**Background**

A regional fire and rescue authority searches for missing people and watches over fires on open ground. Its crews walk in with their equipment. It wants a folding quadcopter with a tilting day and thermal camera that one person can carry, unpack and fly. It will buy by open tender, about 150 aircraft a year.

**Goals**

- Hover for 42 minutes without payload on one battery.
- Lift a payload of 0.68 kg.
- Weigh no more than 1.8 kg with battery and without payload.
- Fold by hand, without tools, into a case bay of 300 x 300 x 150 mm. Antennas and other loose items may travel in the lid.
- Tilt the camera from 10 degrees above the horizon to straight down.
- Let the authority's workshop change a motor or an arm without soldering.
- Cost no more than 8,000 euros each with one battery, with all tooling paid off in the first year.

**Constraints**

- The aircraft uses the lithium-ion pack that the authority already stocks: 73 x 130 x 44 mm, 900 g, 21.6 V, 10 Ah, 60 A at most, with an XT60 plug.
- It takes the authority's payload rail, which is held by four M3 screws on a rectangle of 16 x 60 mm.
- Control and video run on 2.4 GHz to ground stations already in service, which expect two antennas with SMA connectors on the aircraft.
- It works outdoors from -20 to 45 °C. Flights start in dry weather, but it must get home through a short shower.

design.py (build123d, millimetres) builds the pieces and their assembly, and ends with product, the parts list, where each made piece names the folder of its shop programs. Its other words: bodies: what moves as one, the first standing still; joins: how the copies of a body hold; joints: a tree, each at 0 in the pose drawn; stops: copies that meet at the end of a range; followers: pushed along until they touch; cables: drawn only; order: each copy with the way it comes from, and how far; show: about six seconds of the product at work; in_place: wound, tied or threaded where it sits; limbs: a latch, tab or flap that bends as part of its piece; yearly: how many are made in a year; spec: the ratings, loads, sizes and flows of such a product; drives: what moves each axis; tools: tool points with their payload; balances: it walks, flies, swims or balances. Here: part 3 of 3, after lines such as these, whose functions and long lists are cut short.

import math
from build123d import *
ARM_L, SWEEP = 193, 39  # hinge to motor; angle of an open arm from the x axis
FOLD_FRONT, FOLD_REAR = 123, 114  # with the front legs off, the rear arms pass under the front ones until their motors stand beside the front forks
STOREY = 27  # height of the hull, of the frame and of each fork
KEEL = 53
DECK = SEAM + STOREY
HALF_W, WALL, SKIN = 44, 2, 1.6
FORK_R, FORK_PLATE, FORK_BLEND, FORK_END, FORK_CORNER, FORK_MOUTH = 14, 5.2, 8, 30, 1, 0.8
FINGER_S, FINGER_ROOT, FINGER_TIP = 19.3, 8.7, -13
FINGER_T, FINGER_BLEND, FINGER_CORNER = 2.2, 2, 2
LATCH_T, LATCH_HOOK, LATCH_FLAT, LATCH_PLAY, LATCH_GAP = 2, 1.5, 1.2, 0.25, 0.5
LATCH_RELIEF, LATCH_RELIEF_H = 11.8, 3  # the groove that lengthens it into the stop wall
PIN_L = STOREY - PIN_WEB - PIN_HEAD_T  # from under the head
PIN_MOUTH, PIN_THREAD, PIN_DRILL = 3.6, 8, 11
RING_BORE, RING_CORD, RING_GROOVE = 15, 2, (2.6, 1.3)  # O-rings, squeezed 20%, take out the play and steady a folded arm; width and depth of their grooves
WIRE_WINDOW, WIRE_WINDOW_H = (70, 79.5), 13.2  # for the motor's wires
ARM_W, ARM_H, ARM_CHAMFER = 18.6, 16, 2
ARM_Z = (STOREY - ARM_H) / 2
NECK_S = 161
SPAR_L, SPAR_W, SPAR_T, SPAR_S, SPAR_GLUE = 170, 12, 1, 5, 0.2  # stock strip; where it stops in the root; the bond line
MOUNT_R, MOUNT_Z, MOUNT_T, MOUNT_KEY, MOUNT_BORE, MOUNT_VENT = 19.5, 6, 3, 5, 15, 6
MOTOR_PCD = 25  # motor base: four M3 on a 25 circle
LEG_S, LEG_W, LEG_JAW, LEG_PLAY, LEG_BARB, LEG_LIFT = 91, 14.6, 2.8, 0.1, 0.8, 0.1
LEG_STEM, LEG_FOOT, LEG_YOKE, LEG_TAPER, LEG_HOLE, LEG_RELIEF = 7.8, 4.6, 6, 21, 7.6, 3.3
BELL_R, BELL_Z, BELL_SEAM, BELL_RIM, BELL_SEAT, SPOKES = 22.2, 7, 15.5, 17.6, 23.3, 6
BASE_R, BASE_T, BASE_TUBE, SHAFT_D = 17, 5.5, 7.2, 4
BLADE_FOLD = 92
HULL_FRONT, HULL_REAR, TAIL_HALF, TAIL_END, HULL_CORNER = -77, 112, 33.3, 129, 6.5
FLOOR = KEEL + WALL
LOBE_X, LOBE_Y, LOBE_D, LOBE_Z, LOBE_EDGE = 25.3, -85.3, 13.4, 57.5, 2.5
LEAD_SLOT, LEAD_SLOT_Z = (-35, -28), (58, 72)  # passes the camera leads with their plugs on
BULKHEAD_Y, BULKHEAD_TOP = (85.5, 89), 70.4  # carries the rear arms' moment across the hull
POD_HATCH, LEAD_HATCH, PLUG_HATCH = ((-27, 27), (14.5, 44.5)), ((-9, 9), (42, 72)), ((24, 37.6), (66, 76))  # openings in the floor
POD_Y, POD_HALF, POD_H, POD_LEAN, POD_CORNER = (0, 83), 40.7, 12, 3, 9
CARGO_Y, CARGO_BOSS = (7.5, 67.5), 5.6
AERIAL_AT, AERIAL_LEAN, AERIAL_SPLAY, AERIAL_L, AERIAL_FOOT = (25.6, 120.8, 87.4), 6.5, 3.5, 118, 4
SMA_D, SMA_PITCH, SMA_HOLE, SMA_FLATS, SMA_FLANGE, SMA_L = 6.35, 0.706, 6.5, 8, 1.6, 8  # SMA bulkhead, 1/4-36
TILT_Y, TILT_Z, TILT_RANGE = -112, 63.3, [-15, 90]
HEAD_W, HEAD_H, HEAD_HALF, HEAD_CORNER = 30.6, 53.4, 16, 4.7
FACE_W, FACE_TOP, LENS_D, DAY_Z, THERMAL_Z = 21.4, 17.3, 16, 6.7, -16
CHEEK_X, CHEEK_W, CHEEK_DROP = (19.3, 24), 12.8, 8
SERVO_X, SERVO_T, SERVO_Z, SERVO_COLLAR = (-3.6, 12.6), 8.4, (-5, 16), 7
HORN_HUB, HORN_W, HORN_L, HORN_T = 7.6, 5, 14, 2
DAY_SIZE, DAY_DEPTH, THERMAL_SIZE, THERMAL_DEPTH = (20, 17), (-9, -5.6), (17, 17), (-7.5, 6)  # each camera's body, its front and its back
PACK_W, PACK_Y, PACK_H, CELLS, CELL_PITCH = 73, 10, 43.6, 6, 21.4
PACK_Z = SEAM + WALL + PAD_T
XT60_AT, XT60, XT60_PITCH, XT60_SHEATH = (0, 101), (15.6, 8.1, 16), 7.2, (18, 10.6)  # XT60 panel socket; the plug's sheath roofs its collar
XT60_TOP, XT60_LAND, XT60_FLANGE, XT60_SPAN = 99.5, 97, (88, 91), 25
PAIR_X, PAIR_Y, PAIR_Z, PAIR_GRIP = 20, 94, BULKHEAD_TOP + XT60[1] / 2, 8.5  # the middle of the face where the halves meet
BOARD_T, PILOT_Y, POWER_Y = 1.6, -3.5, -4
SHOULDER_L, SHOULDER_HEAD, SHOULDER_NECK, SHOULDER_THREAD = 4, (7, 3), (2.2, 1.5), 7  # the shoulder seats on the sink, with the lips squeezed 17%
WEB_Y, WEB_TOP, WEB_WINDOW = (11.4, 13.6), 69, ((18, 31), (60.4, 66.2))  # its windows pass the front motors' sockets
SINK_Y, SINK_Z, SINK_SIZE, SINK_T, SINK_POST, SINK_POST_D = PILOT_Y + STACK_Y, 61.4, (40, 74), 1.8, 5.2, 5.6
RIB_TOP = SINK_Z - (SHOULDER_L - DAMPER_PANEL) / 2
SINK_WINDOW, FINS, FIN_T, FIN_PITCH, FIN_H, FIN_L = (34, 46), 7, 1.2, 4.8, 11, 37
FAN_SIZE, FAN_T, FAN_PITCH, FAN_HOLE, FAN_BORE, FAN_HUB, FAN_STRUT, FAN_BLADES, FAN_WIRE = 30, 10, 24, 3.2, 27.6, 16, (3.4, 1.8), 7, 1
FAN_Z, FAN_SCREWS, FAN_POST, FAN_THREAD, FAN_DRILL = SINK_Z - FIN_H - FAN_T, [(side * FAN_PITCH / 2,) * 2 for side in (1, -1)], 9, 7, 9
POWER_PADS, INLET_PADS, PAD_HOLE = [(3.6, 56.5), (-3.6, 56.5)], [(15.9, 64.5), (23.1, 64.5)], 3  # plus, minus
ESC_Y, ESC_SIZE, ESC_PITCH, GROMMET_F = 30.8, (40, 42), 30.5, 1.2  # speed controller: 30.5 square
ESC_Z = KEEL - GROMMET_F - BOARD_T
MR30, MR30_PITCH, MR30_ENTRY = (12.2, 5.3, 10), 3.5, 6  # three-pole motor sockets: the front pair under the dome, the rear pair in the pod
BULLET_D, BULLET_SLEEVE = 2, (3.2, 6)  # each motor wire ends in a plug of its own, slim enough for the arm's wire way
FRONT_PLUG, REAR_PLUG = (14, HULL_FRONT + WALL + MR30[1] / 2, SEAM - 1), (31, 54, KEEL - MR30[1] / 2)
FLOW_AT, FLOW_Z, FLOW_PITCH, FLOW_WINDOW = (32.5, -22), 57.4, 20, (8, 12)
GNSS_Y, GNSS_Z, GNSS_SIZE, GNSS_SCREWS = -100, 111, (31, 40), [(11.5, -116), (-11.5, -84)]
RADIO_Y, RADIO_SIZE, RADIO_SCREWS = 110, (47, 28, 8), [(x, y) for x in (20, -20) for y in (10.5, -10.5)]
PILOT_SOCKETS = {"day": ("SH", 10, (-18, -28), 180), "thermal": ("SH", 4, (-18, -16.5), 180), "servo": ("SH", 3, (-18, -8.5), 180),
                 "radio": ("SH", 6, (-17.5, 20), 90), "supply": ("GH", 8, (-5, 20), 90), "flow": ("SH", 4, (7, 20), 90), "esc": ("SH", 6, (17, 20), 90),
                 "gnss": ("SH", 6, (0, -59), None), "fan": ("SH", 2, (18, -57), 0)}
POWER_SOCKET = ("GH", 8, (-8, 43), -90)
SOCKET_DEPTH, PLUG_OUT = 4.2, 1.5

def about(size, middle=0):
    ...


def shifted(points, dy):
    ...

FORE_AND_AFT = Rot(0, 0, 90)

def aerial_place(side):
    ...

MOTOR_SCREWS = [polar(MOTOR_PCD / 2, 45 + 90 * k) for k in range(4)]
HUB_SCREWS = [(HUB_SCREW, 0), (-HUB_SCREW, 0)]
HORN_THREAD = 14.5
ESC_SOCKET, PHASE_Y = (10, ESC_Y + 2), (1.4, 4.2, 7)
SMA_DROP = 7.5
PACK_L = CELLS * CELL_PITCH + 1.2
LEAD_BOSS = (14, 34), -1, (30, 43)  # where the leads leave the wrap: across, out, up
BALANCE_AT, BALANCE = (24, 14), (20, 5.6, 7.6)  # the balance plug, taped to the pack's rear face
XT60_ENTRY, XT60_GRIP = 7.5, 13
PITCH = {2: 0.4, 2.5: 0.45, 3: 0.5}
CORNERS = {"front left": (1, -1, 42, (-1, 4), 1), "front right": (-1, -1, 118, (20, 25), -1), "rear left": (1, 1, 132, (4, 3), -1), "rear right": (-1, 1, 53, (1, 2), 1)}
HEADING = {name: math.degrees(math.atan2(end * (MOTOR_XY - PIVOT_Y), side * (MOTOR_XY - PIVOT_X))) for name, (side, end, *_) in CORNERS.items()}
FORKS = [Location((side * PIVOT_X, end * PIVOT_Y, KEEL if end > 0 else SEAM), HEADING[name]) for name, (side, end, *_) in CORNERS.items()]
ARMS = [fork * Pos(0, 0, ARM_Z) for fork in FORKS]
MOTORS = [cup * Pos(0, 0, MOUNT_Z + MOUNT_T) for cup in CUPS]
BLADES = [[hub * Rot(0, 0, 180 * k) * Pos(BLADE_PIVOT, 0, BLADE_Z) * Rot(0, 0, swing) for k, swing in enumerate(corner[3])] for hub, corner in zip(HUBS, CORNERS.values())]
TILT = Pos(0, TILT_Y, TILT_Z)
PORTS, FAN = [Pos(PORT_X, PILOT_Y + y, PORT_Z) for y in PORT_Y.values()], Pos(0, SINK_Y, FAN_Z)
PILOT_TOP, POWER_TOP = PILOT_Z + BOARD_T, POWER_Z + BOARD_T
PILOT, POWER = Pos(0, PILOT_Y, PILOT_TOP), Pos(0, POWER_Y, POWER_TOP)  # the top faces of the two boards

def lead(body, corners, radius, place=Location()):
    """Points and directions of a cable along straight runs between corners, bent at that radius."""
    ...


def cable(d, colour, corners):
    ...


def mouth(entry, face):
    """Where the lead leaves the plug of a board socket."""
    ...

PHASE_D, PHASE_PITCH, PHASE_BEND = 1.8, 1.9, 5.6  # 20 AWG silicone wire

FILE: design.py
def phase_wire(name, arm, k):
    """One motor wire (k = -1, 0, 1): along the duct, round the boss on the folding side, and in a slack loop to its plug."""
    side, end = CORNERS[name][:2]
    fold_side, step, middle = -side * end, k * PHASE_PITCH, ARM_H / 2
    z, motor_z, y = arm.position.Z + middle + step, MOUNT_Z + MOUNT_T + BASE_T / 2, end * sum(WIRE_WINDOW) / 2
    in_arm = [(ARM_L - BASE_R, step, motor_z), (NECK_S + 2, step, motor_z), (NECK_S - 16, step, middle), (LEG_S, 0, middle + step), (26, 0, middle + step)]
    round_boss = [(26, 0, middle + step), (14, 0, middle + step), (3.5, fold_side * 8.6, middle + step), (-0.5, fold_side * 8.6, middle + step)]
    if end < 0:
        (x, plug_y, face), rise = FRONT_PLUG, 33 + step
        pin, top = x - k * MR30_PITCH, DECK + 2 + step
        run = [(HALF_W - 1, y, z), (rise - 2, y + 1, z), (rise - 2, plug_y, top), (pin, plug_y, top), (pin, plug_y, face + BULLET_SLEEVE[1])]
    else:
        x, face, plug_z = REAR_PLUG
        run = [(HALF_W - 1, y, z), (x - 1.2 * step, y - 2, z), (x - k * MR30_PITCH, y - 3, plug_z), (x - k * MR30_PITCH, face + BULLET_SLEEVE[1], plug_z)]
    through = lead(f"{name} arm", in_arm, 40, arm)[:-1] + lead(f"{name} arm", round_boss, 9, arm) + lead("airframe", [(side * u, v, w) for u, v, w in run], PHASE_BEND)
    return {"d": PHASE_D, "finish": "black silicone", "through": through}


def phase_tail(name, k):
    """From a pad at the speed controller's edge, soldered on the bench, to the motor's socket."""
    side, end = CORNERS[name][:2]
    edge, pad_y, low = ESC_SIZE[0] / 2, ESC_Y + end * PHASE_Y[1 - k], RIB_TOP + PHASE_D / 2 + 0.4
    if end < 0:
        (x, y, face), lane = FRONT_PLUG, 23.5 + k * PHASE_PITCH
        pin = x + k * MR30_PITCH
        run = [(pin, y, face - MR30[2]), (pin, y, low), (lane, y + 5.5 - k, low), (lane, POD_HATCH[1][0] + 1, low), (lane, ESC_Y - PHASE_Y[1 - k] - 3, FLOOR + 0.4), (edge - 1, ESC_Y - PHASE_Y[1 - k], ESC_Z + BOARD_T + PHASE_D / 2)]
    else:
        x, face, z = REAR_PLUG
        run = [(x + k * MR30_PITCH, face - MR30[2], z), (x + k * MR30_PITCH, pad_y, z), (edge, pad_y, ESC_Z + BOARD_T / 2)]
    return cable(PHASE_D, "black", [(side * u, v, w) for u, v, w in run])


def head_lead(name, start, offset, d, colour="black", pin=0):
    """A camera or servo lead: out through the hollow axle, back past the right lobe, and up to its socket."""
    x, y, z = mouth(PILOT_SOCKETS[name], PILOT)
    (dy, dz), bend = offset, max(3.1 * d, 4)
    in_head = lead("camera", [*start, (-HEAD_W / 2, dy, dz)], bend, TILT)
    side, lane, y = sum(LEAD_SLOT) / 2 + dy, TILT_Z + 1 + 2 * dz, y + pin
    outside = [(-CHEEK_X[1] + 1, TILT_Y + dy, TILT_Z + dz), (side, TILT_Y + dy, TILT_Z + dz), (side, LOBE_Y - 10, lane), (side, y - 20, lane), (side + 1, y, z), (x, y, z)]
    return {"d": d, "finish": f"{colour} rubber", "through": in_head + lead("airframe", outside, bend)}


def battery_leads():
    """12 AWG from the pack to its plug, and the balance wires. 14 AWG from the socket to the power board and on to the speed controller, each by an XT60 pair with a loop behind it."""
    rear, arch, grip = PACK_Y + PACK_L / 2 + LEAD_BOSS[1], PACK_Z + LEAD_BOSS[2][1] - 2, XT60_TOP + XT60_GRIP
    leads, turn, low = [], TAIL_END - 5, KEEL + RADIO_SIZE[2] + 3.5
    for colour, pin, root, inlet, (out_x, out_y) in zip(("red", "black"), (-1, 1), (19, 26), shifted(INLET_PADS, POWER_Y), shifted(POWER_PADS, POWER_Y)):
        x, y, under = XT60_AT[0] + pin * XT60_PITCH / 2, XT60_AT[1], XT60_TOP - XT60[2]
        left, right, apex, esc_edge = PAIR_X + x, out_x - PAIR_X, PAIR_Z - 1 + 2.2 * pin, ESC_Y + ESC_SIZE[1] / 2
        leads += [cable(4, colour, [(root, rear, arch), (x, y, arch), (x, y, grip)]),
                  cable(3.2, colour, [(x, y, under), (x, y, under - 12), (x, turn, apex), (left, turn, apex), (left, PAIR_Y + PAIR_GRIP, PAIR_Z)]),
                  cable(3.2, colour, [(left, PAIR_Y - XT60[2], PAIR_Z), (*inlet, PAIR_Z), (*inlet, POWER_TOP)]),
                  cable(3.2, colour, [(out_x, out_y, POWER_TOP), (out_x, out_y, PAIR_Z), (right, 76, PAIR_Z), (right, PAIR_Y - PAIR_GRIP, PAIR_Z)]),
                  cable(3.2, colour, [(right, PAIR_Y + XT60[2], PAIR_Z), (right, turn - 3, PAIR_Z), (out_x, turn - 3, low), (out_x, BULKHEAD_Y[1] + 6, low), (out_x, BULKHEAD_Y[0] + 1, FLOOR + 3.6),
                                      (out_x, LEAD_HATCH[1][1] - 4, FLOOR + 3.6), (out_x, esc_edge + 4, KEEL + 0.4), (out_x, esc_edge - 3, KEEL + 0.4)])]
    for k, colour in enumerate(("black", "black", "black", "red")):
        x, root, z, top = BALANCE_AT[0] + (k - 1.5) * 5, LEAD_BOSS[0][1] - 3, arch - 2.5 * k, PACK_Z + BALANCE_AT[1] + BALANCE[2]
        leads.append(cable(1.4, colour, [(root, rear, z), (x + 5, rear + 15 - k, z), (x + 3, rear + 11, top + 4), (x, rear + 4, top)]))
    return leads


def aerial_lead(side):
    """Long enough for the radio bay to be lifted and its XT60 pulled."""
    foot, top = (aerial_place(side) * Pos(-side * 2.2, 0, -SMA_DROP)).position, KEEL + RADIO_SIZE[2] + 0.6
    y, riser = RADIO_Y + 7 + side, side * (TAIL_HALF - 4)
    return cable(1.13, "black", [(-side * 10, y, top), (riser, y, top), (riser, foot.Y - 8, foot.Z), (side * 14, foot.Y - 8, foot.Z), (side * 14, foot.Y, foot.Z), tuple(foot)])


def fan_lead(colour, pin):
    """Out of the fan's frame, up through the sink's window, and under the motor wires to its socket."""
    x, y, z = mouth(PILOT_SOCKETS["fan"], PILOT)
    step, front, low = pin * FAN_WIRE / 2, SINK_Y - FIN_L / 2 - 2, FLOOR + 2.5
    return cable(FAN_WIRE, colour, [(step, SINK_Y + 1 - FAN_HUB / 2, FAN_Z + FAN_WIRE / 2), (step, front, FAN_Z + FAN_WIRE / 2), (step, front, low - step), (x + 7 + step, front - 2, low - step), (x + 7 + step, y - step, z), (x, y - step, z)])


def signal_leads():
    radio, supply, flow, esc = (mouth(PILOT_SOCKETS[name], PILOT) for name in ("radio", "supply", "flow", "esc"))
    power, gnss_y, lane = mouth(POWER_SOCKET, POWER), PILOT_SOCKETS["gnss"][2][1] + PILOT_Y, FLOW_AT[0] - 4
    return [cable(2, "black", [radio, (radio[0], 40, radio[2]), (-12, 58, POWER_TOP + 5), (-8, 70, POWER_TOP + 5), (-8, 82, PAIR_Z - 2), (-8, RADIO_Y - 11, PAIR_Z - 2), (-8, RADIO_Y - 11, KEEL + RADIO_SIZE[2])]),
            fan_lead("red", -1), fan_lead("black", 1),
            cable(2, "red", [supply, (supply[0], supply[1] + 2.5, supply[2]), (power[0], power[1] - 2.5, power[2]), power]),
            cable(1.6, "black", [flow, (flow[0], 28, flow[2] + 2.5), (lane, 28, flow[2] + 2), (lane, WEB_Y[1] + 3, FLOW_Z + 7), (lane, FLOW_AT[1] + 15, FLOW_Z + 2.2), (lane, FLOW_AT[1] + 3, FLOW_Z + 2.2)]),
            cable(1.8, "black", [esc, (esc[0], ESC_SOCKET[1], esc[2]), (ESC_SOCKET[0], ESC_SOCKET[1], ESC_Z + 11), (*ESC_SOCKET, ESC_Z + BOARD_T + 5)]),
            *[cable(1.4, colour, [(x, gnss_y, PILOT_TOP + SOCKET_DEPTH + PLUG_OUT), (x, gnss_y, GNSS_Z + 2.6), (x, GNSS_Y + GNSS_SIZE[1] / 2, GNSS_Z + 2.6)]) for colour, x in (("red", 1.5), ("black", -1.5))]]


# ---------------------------------------------------------------- product
def copies(piece, *numbers):
    return [f"{piece}-{n}" for n in numbers]


def each(piece, count):
    return copies(piece, *range(1, count + 1))


def share(piece, k, count):
    """The copies that belong to corner k, which has count of them."""
    return copies(piece, *range(k * count + 1, (k + 1) * count + 1))


def made(name, material, finish, **more):
    return {name: {"folder": name.lower().replace(" ", "_").replace("-", "_"), "material": material, "finish": finish, **more}}


def bought(name, what, material, finish, grams, **more):
    return {name: {"bought": what, "material": material, "finish": finish, "grams": grams, **more}}


def standard(name, what, finish="stainless steel"):
    return {name: {"bought": what, "finish": finish}}


def tapped(d, points, start, end):
    return [{"male": False, "d": d, "pitch": PITCH[d], "from": [x, y, start], "to": [x, y, end]} for x, y in points]


def sma(male, start, end):
    return [{"male": male, "d": SMA_D, "pitch": SMA_PITCH, "from": [0, 0, start], "to": [0, 0, end]}]


def put(names, way=(0, 0, 1), travel=40):
    return {"put": [names] if isinstance(names, str) else names, "from": list(way), "travel": travel}


def first(*names):
    return {"put": list(names)}


def way_of(place, *local):
    return [round(v, 4) for v in (Location((0, 0, 0), place.orientation) * Pos(*local)).position]


GREY, DOWN = "#d4d5d3 plastic", (0, 0, -1)
PRINTED = "ABS"
MOTOR = "brushless outrunner motor 4006, 18N24P, 380 KV, 6S, 16 A, shaft 4"
PROPELLER = "folding propeller 13.4 x 4.8, balanced, sold in pairs of both hands, two M3 at 12"
SERVO = "sub-micro digital servo with potentiometer, metal gears, 5 V, 0.12 N m"
DAY, THERMAL = "12 MP low-light camera module, CSI-2, 5 V", "thermal camera core 320 x 240, USB, 5 V"
BLOWER = "axial fan 30 x 30 x 10, 5 V, 7 m3/h"
BLADE_NAMES = [copies("Clockwise blade", 1, 2), copies("Anticlockwise blade", 1, 2), copies("Anticlockwise blade", 3, 4), copies("Clockwise blade", 3, 4)]
LEG_NAMES = each("Front leg", 2) + each("Rear leg", 2)
PILOT_PLUGS = ["Ten-way socket-1", "Three-way socket-1", *each("Four-way socket", 2), *each("Six-way socket", 2), "Upright socket-1", "Two-way socket-1", "Supply socket-1", *each("Service socket", 2)]
LATCH_LIFT, DETENT_LIFT, JAW_SPREAD, LEG_OFF = 4, 3.2, 3.8, 70
SHOW_TURNS, ARM_ENTRY, BLADES_OUT = 8, 70, 14  # the rear blades are turned out by the last while they pass the front motors
FINGER_FREE = [(FINGER_S, FINGER_ROOT - 7.3), (FORK_END, FINGER_ROOT - 7.3), (FORK_END, FINGER_TIP), (FINGER_S, FINGER_TIP)]  # corners of the part that bends


def spin(turns):
    return {f"{name} spin": -corner[4] * 360 * turns for name, corner in CORNERS.items()}


def corner_entries():
    """Bodies, joints, latches, stops, drives, joins and steps of the four arms."""
    out = {"bodies": {}, "joints": [], "limbs": [], "followers": [], "stops": [], "drives": [], "joins": [], "order": [], "last": [], "cables": [], "stow": {}, "jaws": {}, "legs": {}, "folds": {}, "first": {}, "tuck": {}}
    for k, (name, (side, end, hub_angle, swings, hand)) in enumerate(CORNERS.items()):
        n, fork, turn = k + 1, FORKS[k], -side * end
        frame, fold = ("Lower hull-1", FOLD_REAR) if end > 0 else ("Upper frame-1", FOLD_FRONT)
        arm, rotor, outward = f"{name} arm", f"{name} rotor", way_of(fork, 1, 0, 0)
        motor, hub = [f"Motor base-{n}", f"Motor stator-{n}", *share("Motor bearing", k, 2)], [f"Propeller hub-{n}", f"Hub link-{n}", *share("Blade pivot", k, 2)]
        spars, rings, inward_way = share("Arm spar", k, 2), share("Hinge ring", k, 2), [-v for v in outward]
        clamping = [share(piece, k, 2) for piece in ("Clamp washer", "Clamp spring washer", "Clamp screw")]
        out["bodies"][arm] = [f"Arm-{n}", *spars, f"Motor clamp-{n}", f"Motor mount-{n}", *motor, *share("Motor screw, thread lock", k, 4), *sum(clamping, []), *share("Clamp nut", k, 2), *rings]
        out["bodies"][rotor] = [f"Motor bell-{n}", *hub, *share("Hub screw, thread lock", k, 2)]
        # packed, the front blades lie along their arm and the rear ones point aft beside the hull; each hub stands across its blades
        lie = HEADING[name] + 180 if end < 0 else 90 - side * BLADES_OUT - turn * fold
        across = (lie - hub_angle) % 180 - 90
        stow, inward = {f"{name} spin": round(across, 1)}, math.copysign(BLADE_FOLD - 1, math.sin(math.radians(lie - hub_angle - across)))
        in_frame = FORE_AND_AFT.inverse() * fork
        latch, detent = f"{name} latch", f"{name} detent"
        for limb, z, up, root_t, lift in ((latch, STOREY - LATCH_T, 1, LATCH_RELIEF - LATCH_RELIEF_H / 2, LATCH_LIFT), (detent, FINGER_T, -1, FINGER_ROOT, DETENT_LIFT)):
            ends = [(in_frame * Pos(s, -turn * t, z - up * h)).position for s, t in FINGER_FREE for h in (-FINGER_T - 1, ARM_Z)]
            box = [[round(pick(v[i] for v in map(tuple, ends)), 1) for i in range(3)] for pick in (min, max)]
            root = (fork * Pos((FINGER_S + FORK_END) / 2, -turn * root_t, z)).position
            out["limbs"].append({"name": limb, "of": frame, "box": box, "at": list(root), "axis": way_of(fork, turn * up, 0, 0), "range": [0, lift]})
        out["followers"].append({"joint": detent, "between": [detent, f"Arm-{n}"], "toward": -1})
        stow[latch] = LATCH_LIFT
        if end < 0:  # a front leg hangs in the way of the rear arm: its jaws are spread, and it is pulled off
            foot, jaws = f"{name} leg", {}
            for label, hand_side in (("inner", -turn), ("outer", turn)):
                jaws[f"{foot} {label} jaw"] = JAW_SPREAD
                across_arm = sorted(hand_side * t for t in (ARM_W / 2 - LEG_BARB - 0.2, ARM_W))
                root = (ARMS[k] * Pos(LEG_S, hand_side * (ARM_W + LEG_JAW) / 2, -LEG_RELIEF)).position
                out["limbs"].append({"name": f"{foot} {label} jaw", "of": LEG_NAMES[k], "box": [[-LEG_W, across_arm[0], 0.2], [LEG_W, across_arm[1], ARM_H + 1]],
                                     "at": list(root), "axis": way_of(fork, -hand_side, 0, 0), "range": [0, JAW_SPREAD]})
            out["bodies"][foot] = [LEG_NAMES[k]]
            out["jaws"].update(jaws), out["legs"].update({f"{foot} off": LEG_OFF})
        else:
            out["bodies"][arm].append(LEG_NAMES[k])
            out["joins"].append([LEG_NAMES[k], f"Arm-{n}", "snap"])
        joints = [{"name": f"{name} spin", "type": "hinge", "on": arm, "moves": rotor, "at": list(MOTORS[k].position), "axis": [0, 0, 1]}]
        for j, (blade_name, place, swing) in enumerate(zip(BLADE_NAMES[k], BLADES[k], swings)):
            body = f"{name} blade {j + 1}"
            out["bodies"][body] = [blade_name]
            limits = [-BLADE_FOLD - swing, BLADE_FOLD - swing]
            # in flight a blade is held out by its own pull, at rest by the friction of its pivot
            joints.append({"name": f"{body} fold", "type": "hinge", "on": rotor, "moves": body, "at": list(place.position), "axis": [0, 0, 1], "range": limits, "holds_by": "load"})
            out["stops"] += [{"joint": f"{body} fold", "at": limit, "between": [blade_name, f"Propeller hub-{n}"]} for limit in limits]
            stow[f"{body} fold"] = inward * (1 - 2 * j) - swing
        out["joints"] += [{"name": f"{name} fold", "type": "hinge", "on": "airframe", "moves": arm, "at": list(ARMS[k].position), "axis": [0, 0, turn], "range": [0, fold],
                           "after": {**out["first"].get(side, {}), **stow}, "holds_by": [f"Arm-{n}", frame], "lifted": True}, *joints]
        if end < 0:
            out["joints"].append({"name": f"{foot} off", "type": "slide", "on": arm, "moves": foot, "at": list((ARMS[k] * Pos(LEG_S, 0, 0)).position), "axis": list(DOWN), "range": [0, LEG_OFF],
                                  "after": jaws, "holds_by": [LEG_NAMES[k], f"Arm-{n}"], "comes_out": True, "lifted": True})
            out["stops"].append({"joint": f"{foot} off", "at": 0, "between": [LEG_NAMES[k], f"Arm-{n}"]})
            out["first"][side] = {**stow, **jaws, f"{foot} off": LEG_OFF, f"{name} fold": fold}
        out["stops"] += [{"joint": f"{name} fold", "at": limit, "between": [f"Arm-{n}", frame]} for limit in (0, fold)]
        out["stow"].update({**stow, f"{name} spin": stow[f"{name} spin"] + spin(SHOW_TURNS)[f"{name} spin"]})
        out["folds"].setdefault(end, {})[f"{name} fold"] = fold
        if end > 0:
            out["tuck"][f"{name} spin"] = out["stow"][f"{name} spin"] + side * BLADES_OUT
        out["drives"].append({"joint": f"{name} spin", "by": [f"Motor stator-{n}", f"Motor bell-{n}"], "rated": 0.25, "peak": 0.35, "speed": 43200, "brake": False})
        out["joins"] += [*[[spar, f"Arm-{n}", "glue"] for spar in spars], [f"Motor socket-{n}", "Lower hull-1", "glue"], *[[plug, f"Motor socket-{n}", "press"] for plug in share("Motor plug", k, 3)]]
        out["cables"] += [phase_wire(name, ARMS[k], wire) for wire in (-1, 0, 1)] + [phase_tail(name, wire) for wire in (-1, 0, 1)]
        out["order"] += [
            {"group": f"{name} motor", "steps": [first(*motor, f"Motor bell-{n}"), put(f"Motor mount-{n}", DOWN), put(share("Motor screw, thread lock", k, 4), DOWN)]},
            {"group": arm, "steps": [first(f"Arm-{n}"), put(spars, outward, ARM_L), put(share("Clamp nut", k, 2), inward_way, 20), put(f"@{name} motor", outward, 50), put(f"Motor clamp-{n}", outward),
                                     *[put(names, outward) for names in clamping], put(rings[0], DOWN), put(rings[1])]},
            {**put(f"@{arm}", way_of(fork * Rot(0, 0, turn * ARM_ENTRY), 1, 0, 0), 50), "turn": {"at": list(fork.position), "axis": [0, 0, turn], "angle": ARM_ENTRY}},
            put(f"Hinge post-{n}", DOWN, 30), put(f"Hinge screw, nylon patch-{n}"),
            put(share("Motor plug", k, 3)) if end < 0 else {"put": share("Motor plug", k, 3), "path": [[0, MR30_ENTRY + 1, 0], [0, 0, -20]]}]
        out["last"] += [put(LEG_NAMES[k], DOWN), put(hub + BLADE_NAMES[k]), put(share("Hub screw, thread lock", k, 2))]
    return out


corners = corner_entries()

product = {
    "name": "Folding quadcopter drone with gimbal camera",
    "yearly": 150,
    "balances": True,
    "pieces": {
        **{key: entry for name in ("Lower hull", "Upper frame", "Nose dome", "Belly pod", "Arm", "Motor clamp", "Front leg", "Rear leg", "Drive cheek", "Idler cheek", "Camera front", "Camera back")
           for key, entry in made(name, PRINTED, GREY).items()},
        **made("Radio bay", PRINTED, "black plastic"),
        **made("Hinge post", "aluminium 6061-T6", "aluminium", threads=tapped(3, [(0, 0)], PIN_L, PIN_L - PIN_THREAD)),
        **made("Motor mount", "aluminium 6061-T6", "black anodised"),
        **made("Tilt axle", "acetal (POM)", "black plastic"),
        **made("Heat sink", "aluminium 6061-T6", "black anodised"),
        **made("Radio heat sink", "aluminium 6063-T6", "black anodised"),
        **made("Battery pad", "rubber EPDM", "black rubber"),
        **made("Autopilot board", "FR4", "green"),
        **made("Power board", "FR4", "green"),
        **bought("Arm spar", f"pultruded carbon fibre strip {SPAR_W} x {SPAR_T}, {SPAR_L} long, 130 GPa", "carbon fibre in epoxy", "black plastic", 3.2),
        **bought("Motor base", MOTOR, "aluminium 7075", "black anodised", 8, threads=tapped(3, MOTOR_SCREWS, 0, BASE_T)),
        **bought("Motor stator", MOTOR, "copper on silicon steel", "copper", 30),
        **bought("Motor bearing", MOTOR, "steel", "steel", 1.6),
        **bought("Motor bell", MOTOR, "aluminium, steel and magnets", "black anodised", 19, threads=tapped(3, HUB_SCREWS, BELL_SEAT, BELL_RIM + 0.2)),
        **bought("Propeller hub", PROPELLER, "PA6-GF30", "black plastic", 2.9), **bought("Hub link", PROPELLER, "PA6-GF30", "black plastic", 1),
        **bought("Blade pivot", PROPELLER, "stainless steel 304", "stainless steel", 0.9),
        **bought("Clockwise blade", PROPELLER, "carbon-filled nylon", "#48484a plastic", 5), **bought("Anticlockwise blade", PROPELLER, "carbon-filled nylon", "#48484a plastic", 5),
        **bought("Tilt servo case", SERVO, "aluminium", "black anodised", 7),
        **bought("Tilt servo output", SERVO, "steel and POM", GREY, 1.2, threads=[{"male": False, "d": 2.5, "pitch": PITCH[2.5], "from": [CHEEK_X[0] + HORN_T, 0, 0], "to": [HORN_THREAD, 0, 0]}]),
        **bought("Day camera", DAY, "plastic and FR4", "black plastic", 5), **bought("Day lens", DAY, "glass", "#101828 plastic", 0.2),
        **bought("Thermal core", THERMAL, "aluminium and FR4", "black plastic", 9), **bought("Thermal lens", THERMAL, "glass", "#181818 plastic", 0.2),
        **bought("Thermal pad", "silicone thermal pad 16 x 16 x 1.25, 6 W/mK", "silicone", "grey rubber", 1),
        **bought("Fan frame", BLOWER, "PBT-GF30", "black plastic", 5.2), **bought("Fan rotor", BLOWER, "PBT-GF30 on a ring magnet", "dark grey plastic", 3.6),
        **bought("Compute module", "industrial compute module 55 x 40, 5 V 4 W", "FR4", "green plastic", 13),
        **bought("Module socket", "board-to-board socket DF40HC(3.0)-100DS-0.4V, 3 mm stack", "LCP", "black plastic", 0.2),
        **bought("Stack grommet", "rubber grommet for a 6 mm hole, 6 x 4, 1.5 mm panel", "rubber", "black rubber", 0.23, flexible=True),
        **bought("Sink screw, nylon patch", "shoulder screw 4 x 4, M3, stainless", "stainless steel 304", "stainless steel", 1.5,
                 threads=[{"male": True, "d": 3, "pitch": PITCH[3], "from": [0, 0, -SHOULDER_NECK[1]], "to": [0, 0, -SHOULDER_THREAD]}]),
        **bought("Service socket", "USB-C board socket, 16 pins, with through-hole legs", "stainless steel and LCP", "stainless steel", 0.6),
        **bought("Dust cap", "USB-C dust cap", "silicone", "black rubber", 0.4),
        **bought("Speed controller", "four-channel brushless speed controller, 6S 25.2 V, 4 x 45 A, current limit set to 14 A a motor, sensorless, 30.5 mm", "FR4 and copper", "black plastic", 20),
        **bought("Motor socket", "MR30 three-pole socket for 2 mm bullet pins, 30 A", "PA6 and brass", "yellow plastic", 1.3), **bought("Motor plug", "2 mm bullet plug in shrink sleeve, 20 A", "brass", "gold", 0.3),
        **bought("Grommet", "rubber grommet for a 4 mm hole, 4 x 2.5, 1.6 mm panel", "silicone", "blue rubber", 0.1, flexible=True),
        **bought("Hatch grommet", "blind rubber grommet for a 32 mm hole, 2 mm panel", "rubber EPDM", "black rubber", 2.3, flexible=True),
        **bought("Flow sensor", "optical flow sensor with rangefinder, UART, 5 V 0.4 W", "FR4", "black plastic", 2),
        **bought("Satellite receiver", "GNSS receiver with patch antenna, compass and status LED, 5 V 0.3 W", "FR4 and ceramic", "tan plastic", 14),
        **bought("Light pipe", "light pipe 4 x 9", "PC", "#e0cdb0 plastic", 0.13),
        **bought("Radio", "radio module 2.4 GHz 2x2 MIMO, video and telemetry, Ethernet, 5 V 4 W", "aluminium", "black anodised", 22),
        **bought("Antenna socket", "SMA bulkhead socket, right angle, with nut", "brass", "gold", 3, threads=sma(True, -WALL, SMA_L)),
        **bought("Antenna nut", "SMA panel nut 1/4-36", "brass", "gold", 0.4, threads=sma(False, 0, 1.8)),
        **bought("Antenna", "dipole antenna 2.4 GHz, SMA, 115 mm", "TPE on brass", "black plastic", 10, threads=sma(False, AERIAL_FOOT, SMA_L)),
        # Twelve 5 Ah cells of 21 x 70 and 70 g, 35 A each. Its protection board is assumed
        **bought("Battery", "lithium-ion battery pack 6S2P 21700, 21.6 V 10 Ah 216 Wh, 60 A, with protection board and thermistor", "lithium-ion cells", "#2a2a2e plastic", 900),
        **bought("Battery strap", "hook-and-loop battery strap 20 x 300 with buckle", "fabric", "black fabric", 6),
        **bought("Battery socket", "XT60 panel socket with flange, 60 A", "PA6 and brass", "black plastic", 5.5,
                 threads=tapped(2.5, [(x, 0) for x in about(XT60_SPAN)], *[z - XT60_TOP for z in reversed(XT60_FLANGE)])),
        **bought("Battery plug", "XT60 plug with sheath, 60 A", "PA6 and brass", "black plastic", 4.5),
        **bought("Lead socket", "XT60 cable connector, pins in a shroud, 60 A", "PA6 and brass", "yellow plastic", 3.4), **bought("Lead plug", "XT60 cable connector, sleeved contacts, 60 A", "PA6 and brass", "yellow plastic", 3.3),
        **bought("Cable tie", "cable tie 2.5 x 100, nylon, 80 N", "PA6", "black plastic", 0.2, flexible=True),
        **{key: entry for name, what in (("Two-way socket", "JST SH 2-way"), ("Three-way socket", "JST SH 3-way"), ("Four-way socket", "JST SH 4-way"), ("Six-way socket", "JST SH 6-way"), ("Ten-way socket", "JST SH 10-way"),
                                         ("Upright socket", "JST SH 6-way upright"), ("Supply socket", "JST GH 8-way"))
           for key, entry in bought(name, f"{what} board socket with keyed plug", "PA6", "white plastic", 0.3).items()},
        **bought("Camera pad", "self-adhesive foam pad 12 x 12 x 2", "foam", "black foam", 0.06),
        **bought("Board spacer", "round spacer M2.5 x 3, bore 2.7, outside 5, nylon", "PA6", "white plastic", 0.05),
        **bought("Clamp spring washer", "spring lock washer M3, DIN 127 B, 3.1 x 6.2 x 0.8", "stainless steel 304", "stainless steel", 0.11),
        **{key: entry for names, what in ((("Fan screw, nylon patch",), "ISO7380 M3x16"), (("Frame screw",), "ISO10642 M3x6"), (("Hinge screw, nylon patch",), "ISO10642 M3x8"), (("Pod screw",), "ISO10642 M3x16"),
                                          (("Horn screw, nylon patch",), "ISO10642 M2.5x8"), (("Clamp screw",), "ISO4762 M3x14"), (("Gimbal screw",), "ISO4762 M3x10"),
                                          (("Motor screw, thread lock", "Radio sink screw"), "ISO7380 M3x8"), (("Stack screw", "Socket screw"), "ISO7380 M2.5x10"),
                                          (("Controller screw, nylon patch",), "ISO7380 M2.5x8"), (("Power board screw",), "ISO7380 M2.5x6"), (("Module screw",), "ISO7045 M2x5"),
                                          (("Camera screw",), "TAPPING 2.2x9.5"), (("Clamp nut",), "ISO10511 M3"), (("Clamp washer",), "ISO7089 M3"))
           for name in names for key, entry in standard(name, what).items()},
        **standard("Hub screw, thread lock", "ISO7380 M3x12", "blackened steel"), **standard("Cover screw", "ISO4762 M3x10", "blackened steel"),
        **standard("Hinge ring", f"ORING {RING_BORE}x{RING_CORD}", "black rubber"),
        **{key: entry for name in ("Hull insert", "Keel insert", "Nose insert", "Cargo insert") for key, entry in standard(name, "INSERT M3x4", "brass").items()},
        **standard("Board insert", "INSERT M2.5x4", "brass"), **standard("Small insert", "INSERT M2x4", "brass"),
    },
    "bodies": {"airframe": ["Lower hull-1"], **corners["bodies"], "fan": ["Fan rotor-1"],
               "camera": ["Camera front-1", "Camera back-1", "Tilt axle-1", "Tilt servo case-1", "Day camera-1", "Day lens-1", "Thermal core-1", "Thermal lens-1", *each("Camera pad", 2), *each("Camera screw", 3)]},
    # The inserts are knurled and melted in, the plugs hold by their sprung pins, the strap by hook and loop, and pads by their own adhesive
    "joins": [*corners["joins"],
              *[[insert, "Lower hull-1", "press"] for insert in each("Hull insert", 8) + each("Keel insert", 8) + each("Board insert", 8) + each("Small insert", 2)],
              *[[insert, "Upper frame-1", "press"] for insert in each("Nose insert", 2) + copies("Small insert", 3, 4)],
              *[[f"Nose insert-{n}", piece, "press"] for piece, numbers in (("Drive cheek-1", (3, 4)), ("Idler cheek-1", (5, 6))) for n in numbers],
              *[[insert, "Belly pod-1", "press"] for insert in each("Cargo insert", 4)],
              *[[plug, "Autopilot board-1", "solder"] for plug in PILOT_PLUGS + each("Module socket", 2)],
              ["Supply socket-2", "Power board-1", "solder"], ["Battery plug-1", "Battery socket-1", "press"],
              *[[f"{plug}-{n}", f"{jack}-{n}", "press"] for plug, jack in (("Lead plug", "Lead socket"), ("Dust cap", "Service socket")) for n in (1, 2)],
              *[[f"Cable tie-{n}", held, "tie"] for n, half in ((1, "Lead socket-1"), (2, "Lead plug-2")) for held in (half, "Lower hull-1")],
              ["Light pipe-1", "Nose dome-1", "glue"], ["Thermal pad-1", "Heat sink-1", "glue"],
              ["Camera pad-1", "Day camera-1", "glue"], ["Camera pad-2", "Thermal core-1", "glue"],
              *[[pad, "Upper frame-1", "glue"] for pad in each("Battery pad", 4)],
              ["Battery strap-1", "Battery-1", "tie"], ["Battery strap-1", "Upper frame-1", "tie"]],

    "joints": [{"name": "camera tilt", "type": "hinge", "on": "airframe", "moves": "camera", "at": [0, TILT_Y, TILT_Z], "axis": [1, 0, 0], "range": TILT_RANGE}, *corners["joints"],
               {"name": "fan spin", "type": "hinge", "on": "airframe", "moves": "fan", "at": list(FAN.position), "axis": [0, 0, 1]}],
    "limbs": corners["limbs"],
    "followers": corners["followers"],
    "stops": corners["stops"],
    "drives": [*corners["drives"], {"joint": "camera tilt", "by": ["Tilt servo output-1", "Tilt servo case-1"], "rated": 0.04, "peak": 0.12, "speed": 300, "brake": False}],
    # The payload hangs from the optional rail, under the front pair of cargo inserts
    "tools": [{"on": "Belly pod-1", "at": [0, CARGO_Y[0], KEEL - POD_H], "payload_kg": 0.68}],
    # Rails and leads
    # 21.6 V (25.2 full), 13 to 20 A in hover, 57 A at most: battery, 12 AWG leads, XT60 on the radio bay, 14 AWG loop, left XT60 pair, power board with its shunt,
    #   right XT60 pair, 14 AWG loop, speed controller. The live half of each pair is the sleeved one.
    #   Each motor, 10 A for 12.5 N at 6,400 rpm and 14 A (0.35 N m, the controller's limit) for 16 N at 7,200 rpm: its channel of the speed controller,
    #   three 20 AWG tails, an MR30 socket, three bullet plugs on 20 AWG wires through the arm. No brakes or encoders.
    # 5 V, 3 A: 3 A fuse and converter on the power board, eight-way lead (which also brings current and voltage readings), autopilot board, compute module.
    #   From the autopilot board, each behind its own current-limited switch, so that a short leaves the flight processor running:
    #   radio (Ethernet, then two coaxial leads to the antennas); satellite receiver with compass (UART, I2C); flow sensor (UART); fan (0.14 A, always on);
    #   gimbal, through the hollow axle: day camera (CSI-2), thermal core (USB) and tilt servo (PWM). The speed controller takes signals only.
    # 3.3 V, 0.25 A: regulator on the autopilot board, for the flight processor, inertial sensor, barometer and card.
    # Service: one USB-C port to the flight processor and one to the compute module, both with the battery in. A host that is plugged in first starts that one's boot loader.
    # The stop switch is on the remote; pulling the plug isolates everything.
    # Leads of many cores are drawn as one round bundle each, the receiver's six wires as two and the seven balance wires as four
    "cables": [*corners["cables"],
               head_lead("day", [(-5, DAY_DEPTH[1] + 1.1, 12), (-5, -0.7, 0.9)], (-0.7, 0.9), 2.2),
               head_lead("thermal", [(-5, -0.7, THERMAL_Z + THERMAL_SIZE[1] / 2), (-5, -0.7, -1.1)], (-0.7, -1.1), 1.4),
               *[head_lead("servo", [(SERVO_X[0], 1.3, -0.65 * pin)], (1.3, -0.65 * pin), 0.6, colour, pin) for pin, colour in ((-1, "black"), (0, "red"), (1, "white"))],
               *battery_leads(), aerial_lead(1), aerial_lead(-1), *signal_leads()],
    # Leads go in with their pieces. Every joint is soldered on the bench: the speed controller comes with its four motor sockets and its XT60, which is fed up through the floor
    # and aft through the bulkhead; the power board and the radio bay come with their XT60 halves; each motor's three plugs are drawn through its arm one by one.
    "order": [
        first("Lower hull-1"), put(each("Hull insert", 8) + each("Board insert", 4) + each("Small insert", 2)), put(each("Keel insert", 8) + copies("Board insert", 5, 6, 7, 8), DOWN),
        put(each("Stack grommet", 4)),
        {"group": "controller", "steps": [first("Speed controller-1"), put(each("Grommet", 4))]}, put("@controller", DOWN), put(each("Controller screw, nylon patch", 4), DOWN),
        put(copies("Motor socket", 1, 2)), put(copies("Motor socket", 3, 4), DOWN),
        put("Flow sensor-1"), put(copies("Module screw", 1, 2)),
        {"group": "autopilot", "steps": [first("Autopilot board-1"), put(PILOT_PLUGS), put(each("Module socket", 2), DOWN)]},
        {"group": "stack", "steps": [first("Heat sink-1"), put(["Fan frame-1", "Fan rotor-1"], DOWN), put(each("Fan screw, nylon patch", 2), DOWN),
                                     put("Thermal pad-1"), put("Compute module-1"), put(each("Board spacer", 4)), put("@autopilot"), put(each("Stack screw", 4))]},
        put("@stack"), put(each("Sink screw, nylon patch", 4), DOWN), put(each("Dust cap", 2), (-1, 0, 0), 20),
        {"group": "power", "steps": [first("Power board-1"), put("Supply socket-2")]}, put("@power"), put(each("Power board screw", 4)),
        put(["Lead socket-1", "Lead plug-2"]), {"put": each("Cable tie", 2), "in_place": "tied"},
        {"group": "radio", "steps": [first("Radio heat sink-1"), put("Radio-1"), put(copies("Module screw", 5, 6, 7, 8))]}, put("@radio", DOWN), put(each("Radio sink screw", 4), DOWN),
        {"group": "frame", "steps": [first("Upper frame-1"), put(each("Nose insert", 2) + copies("Small insert", 3, 4)), put("Satellite receiver-1"), put(copies("Module screw", 3, 4))]},
        put("@frame"), put(each("Frame screw", 6)),
        {"group": "drive cheek", "steps": [first("Drive cheek-1"), put(copies("Nose insert", 3, 4))]},
        {"group": "idler cheek", "steps": [first("Idler cheek-1"), put(copies("Nose insert", 5, 6))]},
        {"group": "gimbal", "steps": [first("Camera front-1"), put(["Day camera-1", "Day lens-1"], (0, 1, 0)), put(["Thermal core-1", "Thermal lens-1"], (0, 1, 0)), put(each("Camera pad", 2), (0, 1, 0)),
                                      put(["Tilt servo case-1", "Tilt servo output-1"], (0, 1, 0)), put("Tilt axle-1", (0, 1, 0)), put("Camera back-1", (0, 1, 0)), put(each("Camera screw", 3), (0, 1, 0)),
                                      put("@drive cheek", (1, 0, 0)), put("Horn screw, nylon patch-1", (1, 0, 0)), put("@idler cheek", (-1, 0, 0))]},
        put("@gimbal", (0, -1, 0), 60), put(each("Gimbal screw", 4)), put("Hatch grommet-1"),
        {"group": "radio bay", "steps": [first("Radio bay-1"), put("Battery socket-1", DOWN), put(each("Socket screw", 2)),
                                         *[put(f"{piece}-{n}", way_of(aerial_place(side), 0, 0, up)) for n, side in ((1, 1), (2, -1)) for piece, up in (("Antenna socket", -1), ("Antenna nut", 1))]]},
        {"put": ["Lead socket-2", "Lead plug-1"], "path": [[0, XT60_ENTRY + 1, 0], [0, 0, 30]]}, put("@radio bay"), put(copies("Cover screw", 3, 4)),
        *corners["order"],
        {"group": "dome", "steps": [first("Nose dome-1"), put("Light pipe-1")]}, put("@dome"), put(copies("Cover screw", 1, 2)),
        {"group": "pod", "steps": [first("Belly pod-1"), put(each("Cargo insert", 4), DOWN)]}, put("@pod", DOWN), put(each("Pod screw", 4), DOWN),
        *[put(f"Antenna-{n}", way_of(aerial_place(side), 0, 0, 1)) for n, side in ((1, 1), (2, -1))], *corners["last"],
        put(each("Battery pad", 4)), put("Battery-1", travel=50), {"put": ["Battery strap-1"], "in_place": "threaded"}, put("Battery plug-1")],
    "show": [{"move": {**spin(SHOW_TURNS / 2), "fan spin": 1440, "camera tilt": TILT_RANGE[1]}, "seconds": 1.5, "steady": True},
             {"move": {**spin(SHOW_TURNS), "fan spin": 2880, "camera tilt": 0}, "seconds": 1.5, "steady": True},
             {"move": {**corners["stow"], **corners["jaws"]}, "seconds": 0.7}, {"move": corners["legs"], "seconds": 0.5},
             {"move": corners["folds"][-1], "seconds": 1}, {"move": corners["folds"][1], "seconds": 1}, {"move": corners["tuck"], "seconds": 0.3}],
    "spec": {"grams": 1800, "volts": 21.6, "watts": 290, "run_hours": 0.7, "use": "outdoor", "celsius": [-20, 45], "mates": [["Motor mount-1", f"PCD {MOTOR_PCD}"]],
             "loads": [*[{"on": f"Motor mount-{n}", "newtons": 16, "way": [0, 0, 1]} for n in (1, 3)], {"on": "Cargo insert-1", "newtons": 20, "way": [0, 0, -1]}]},
}
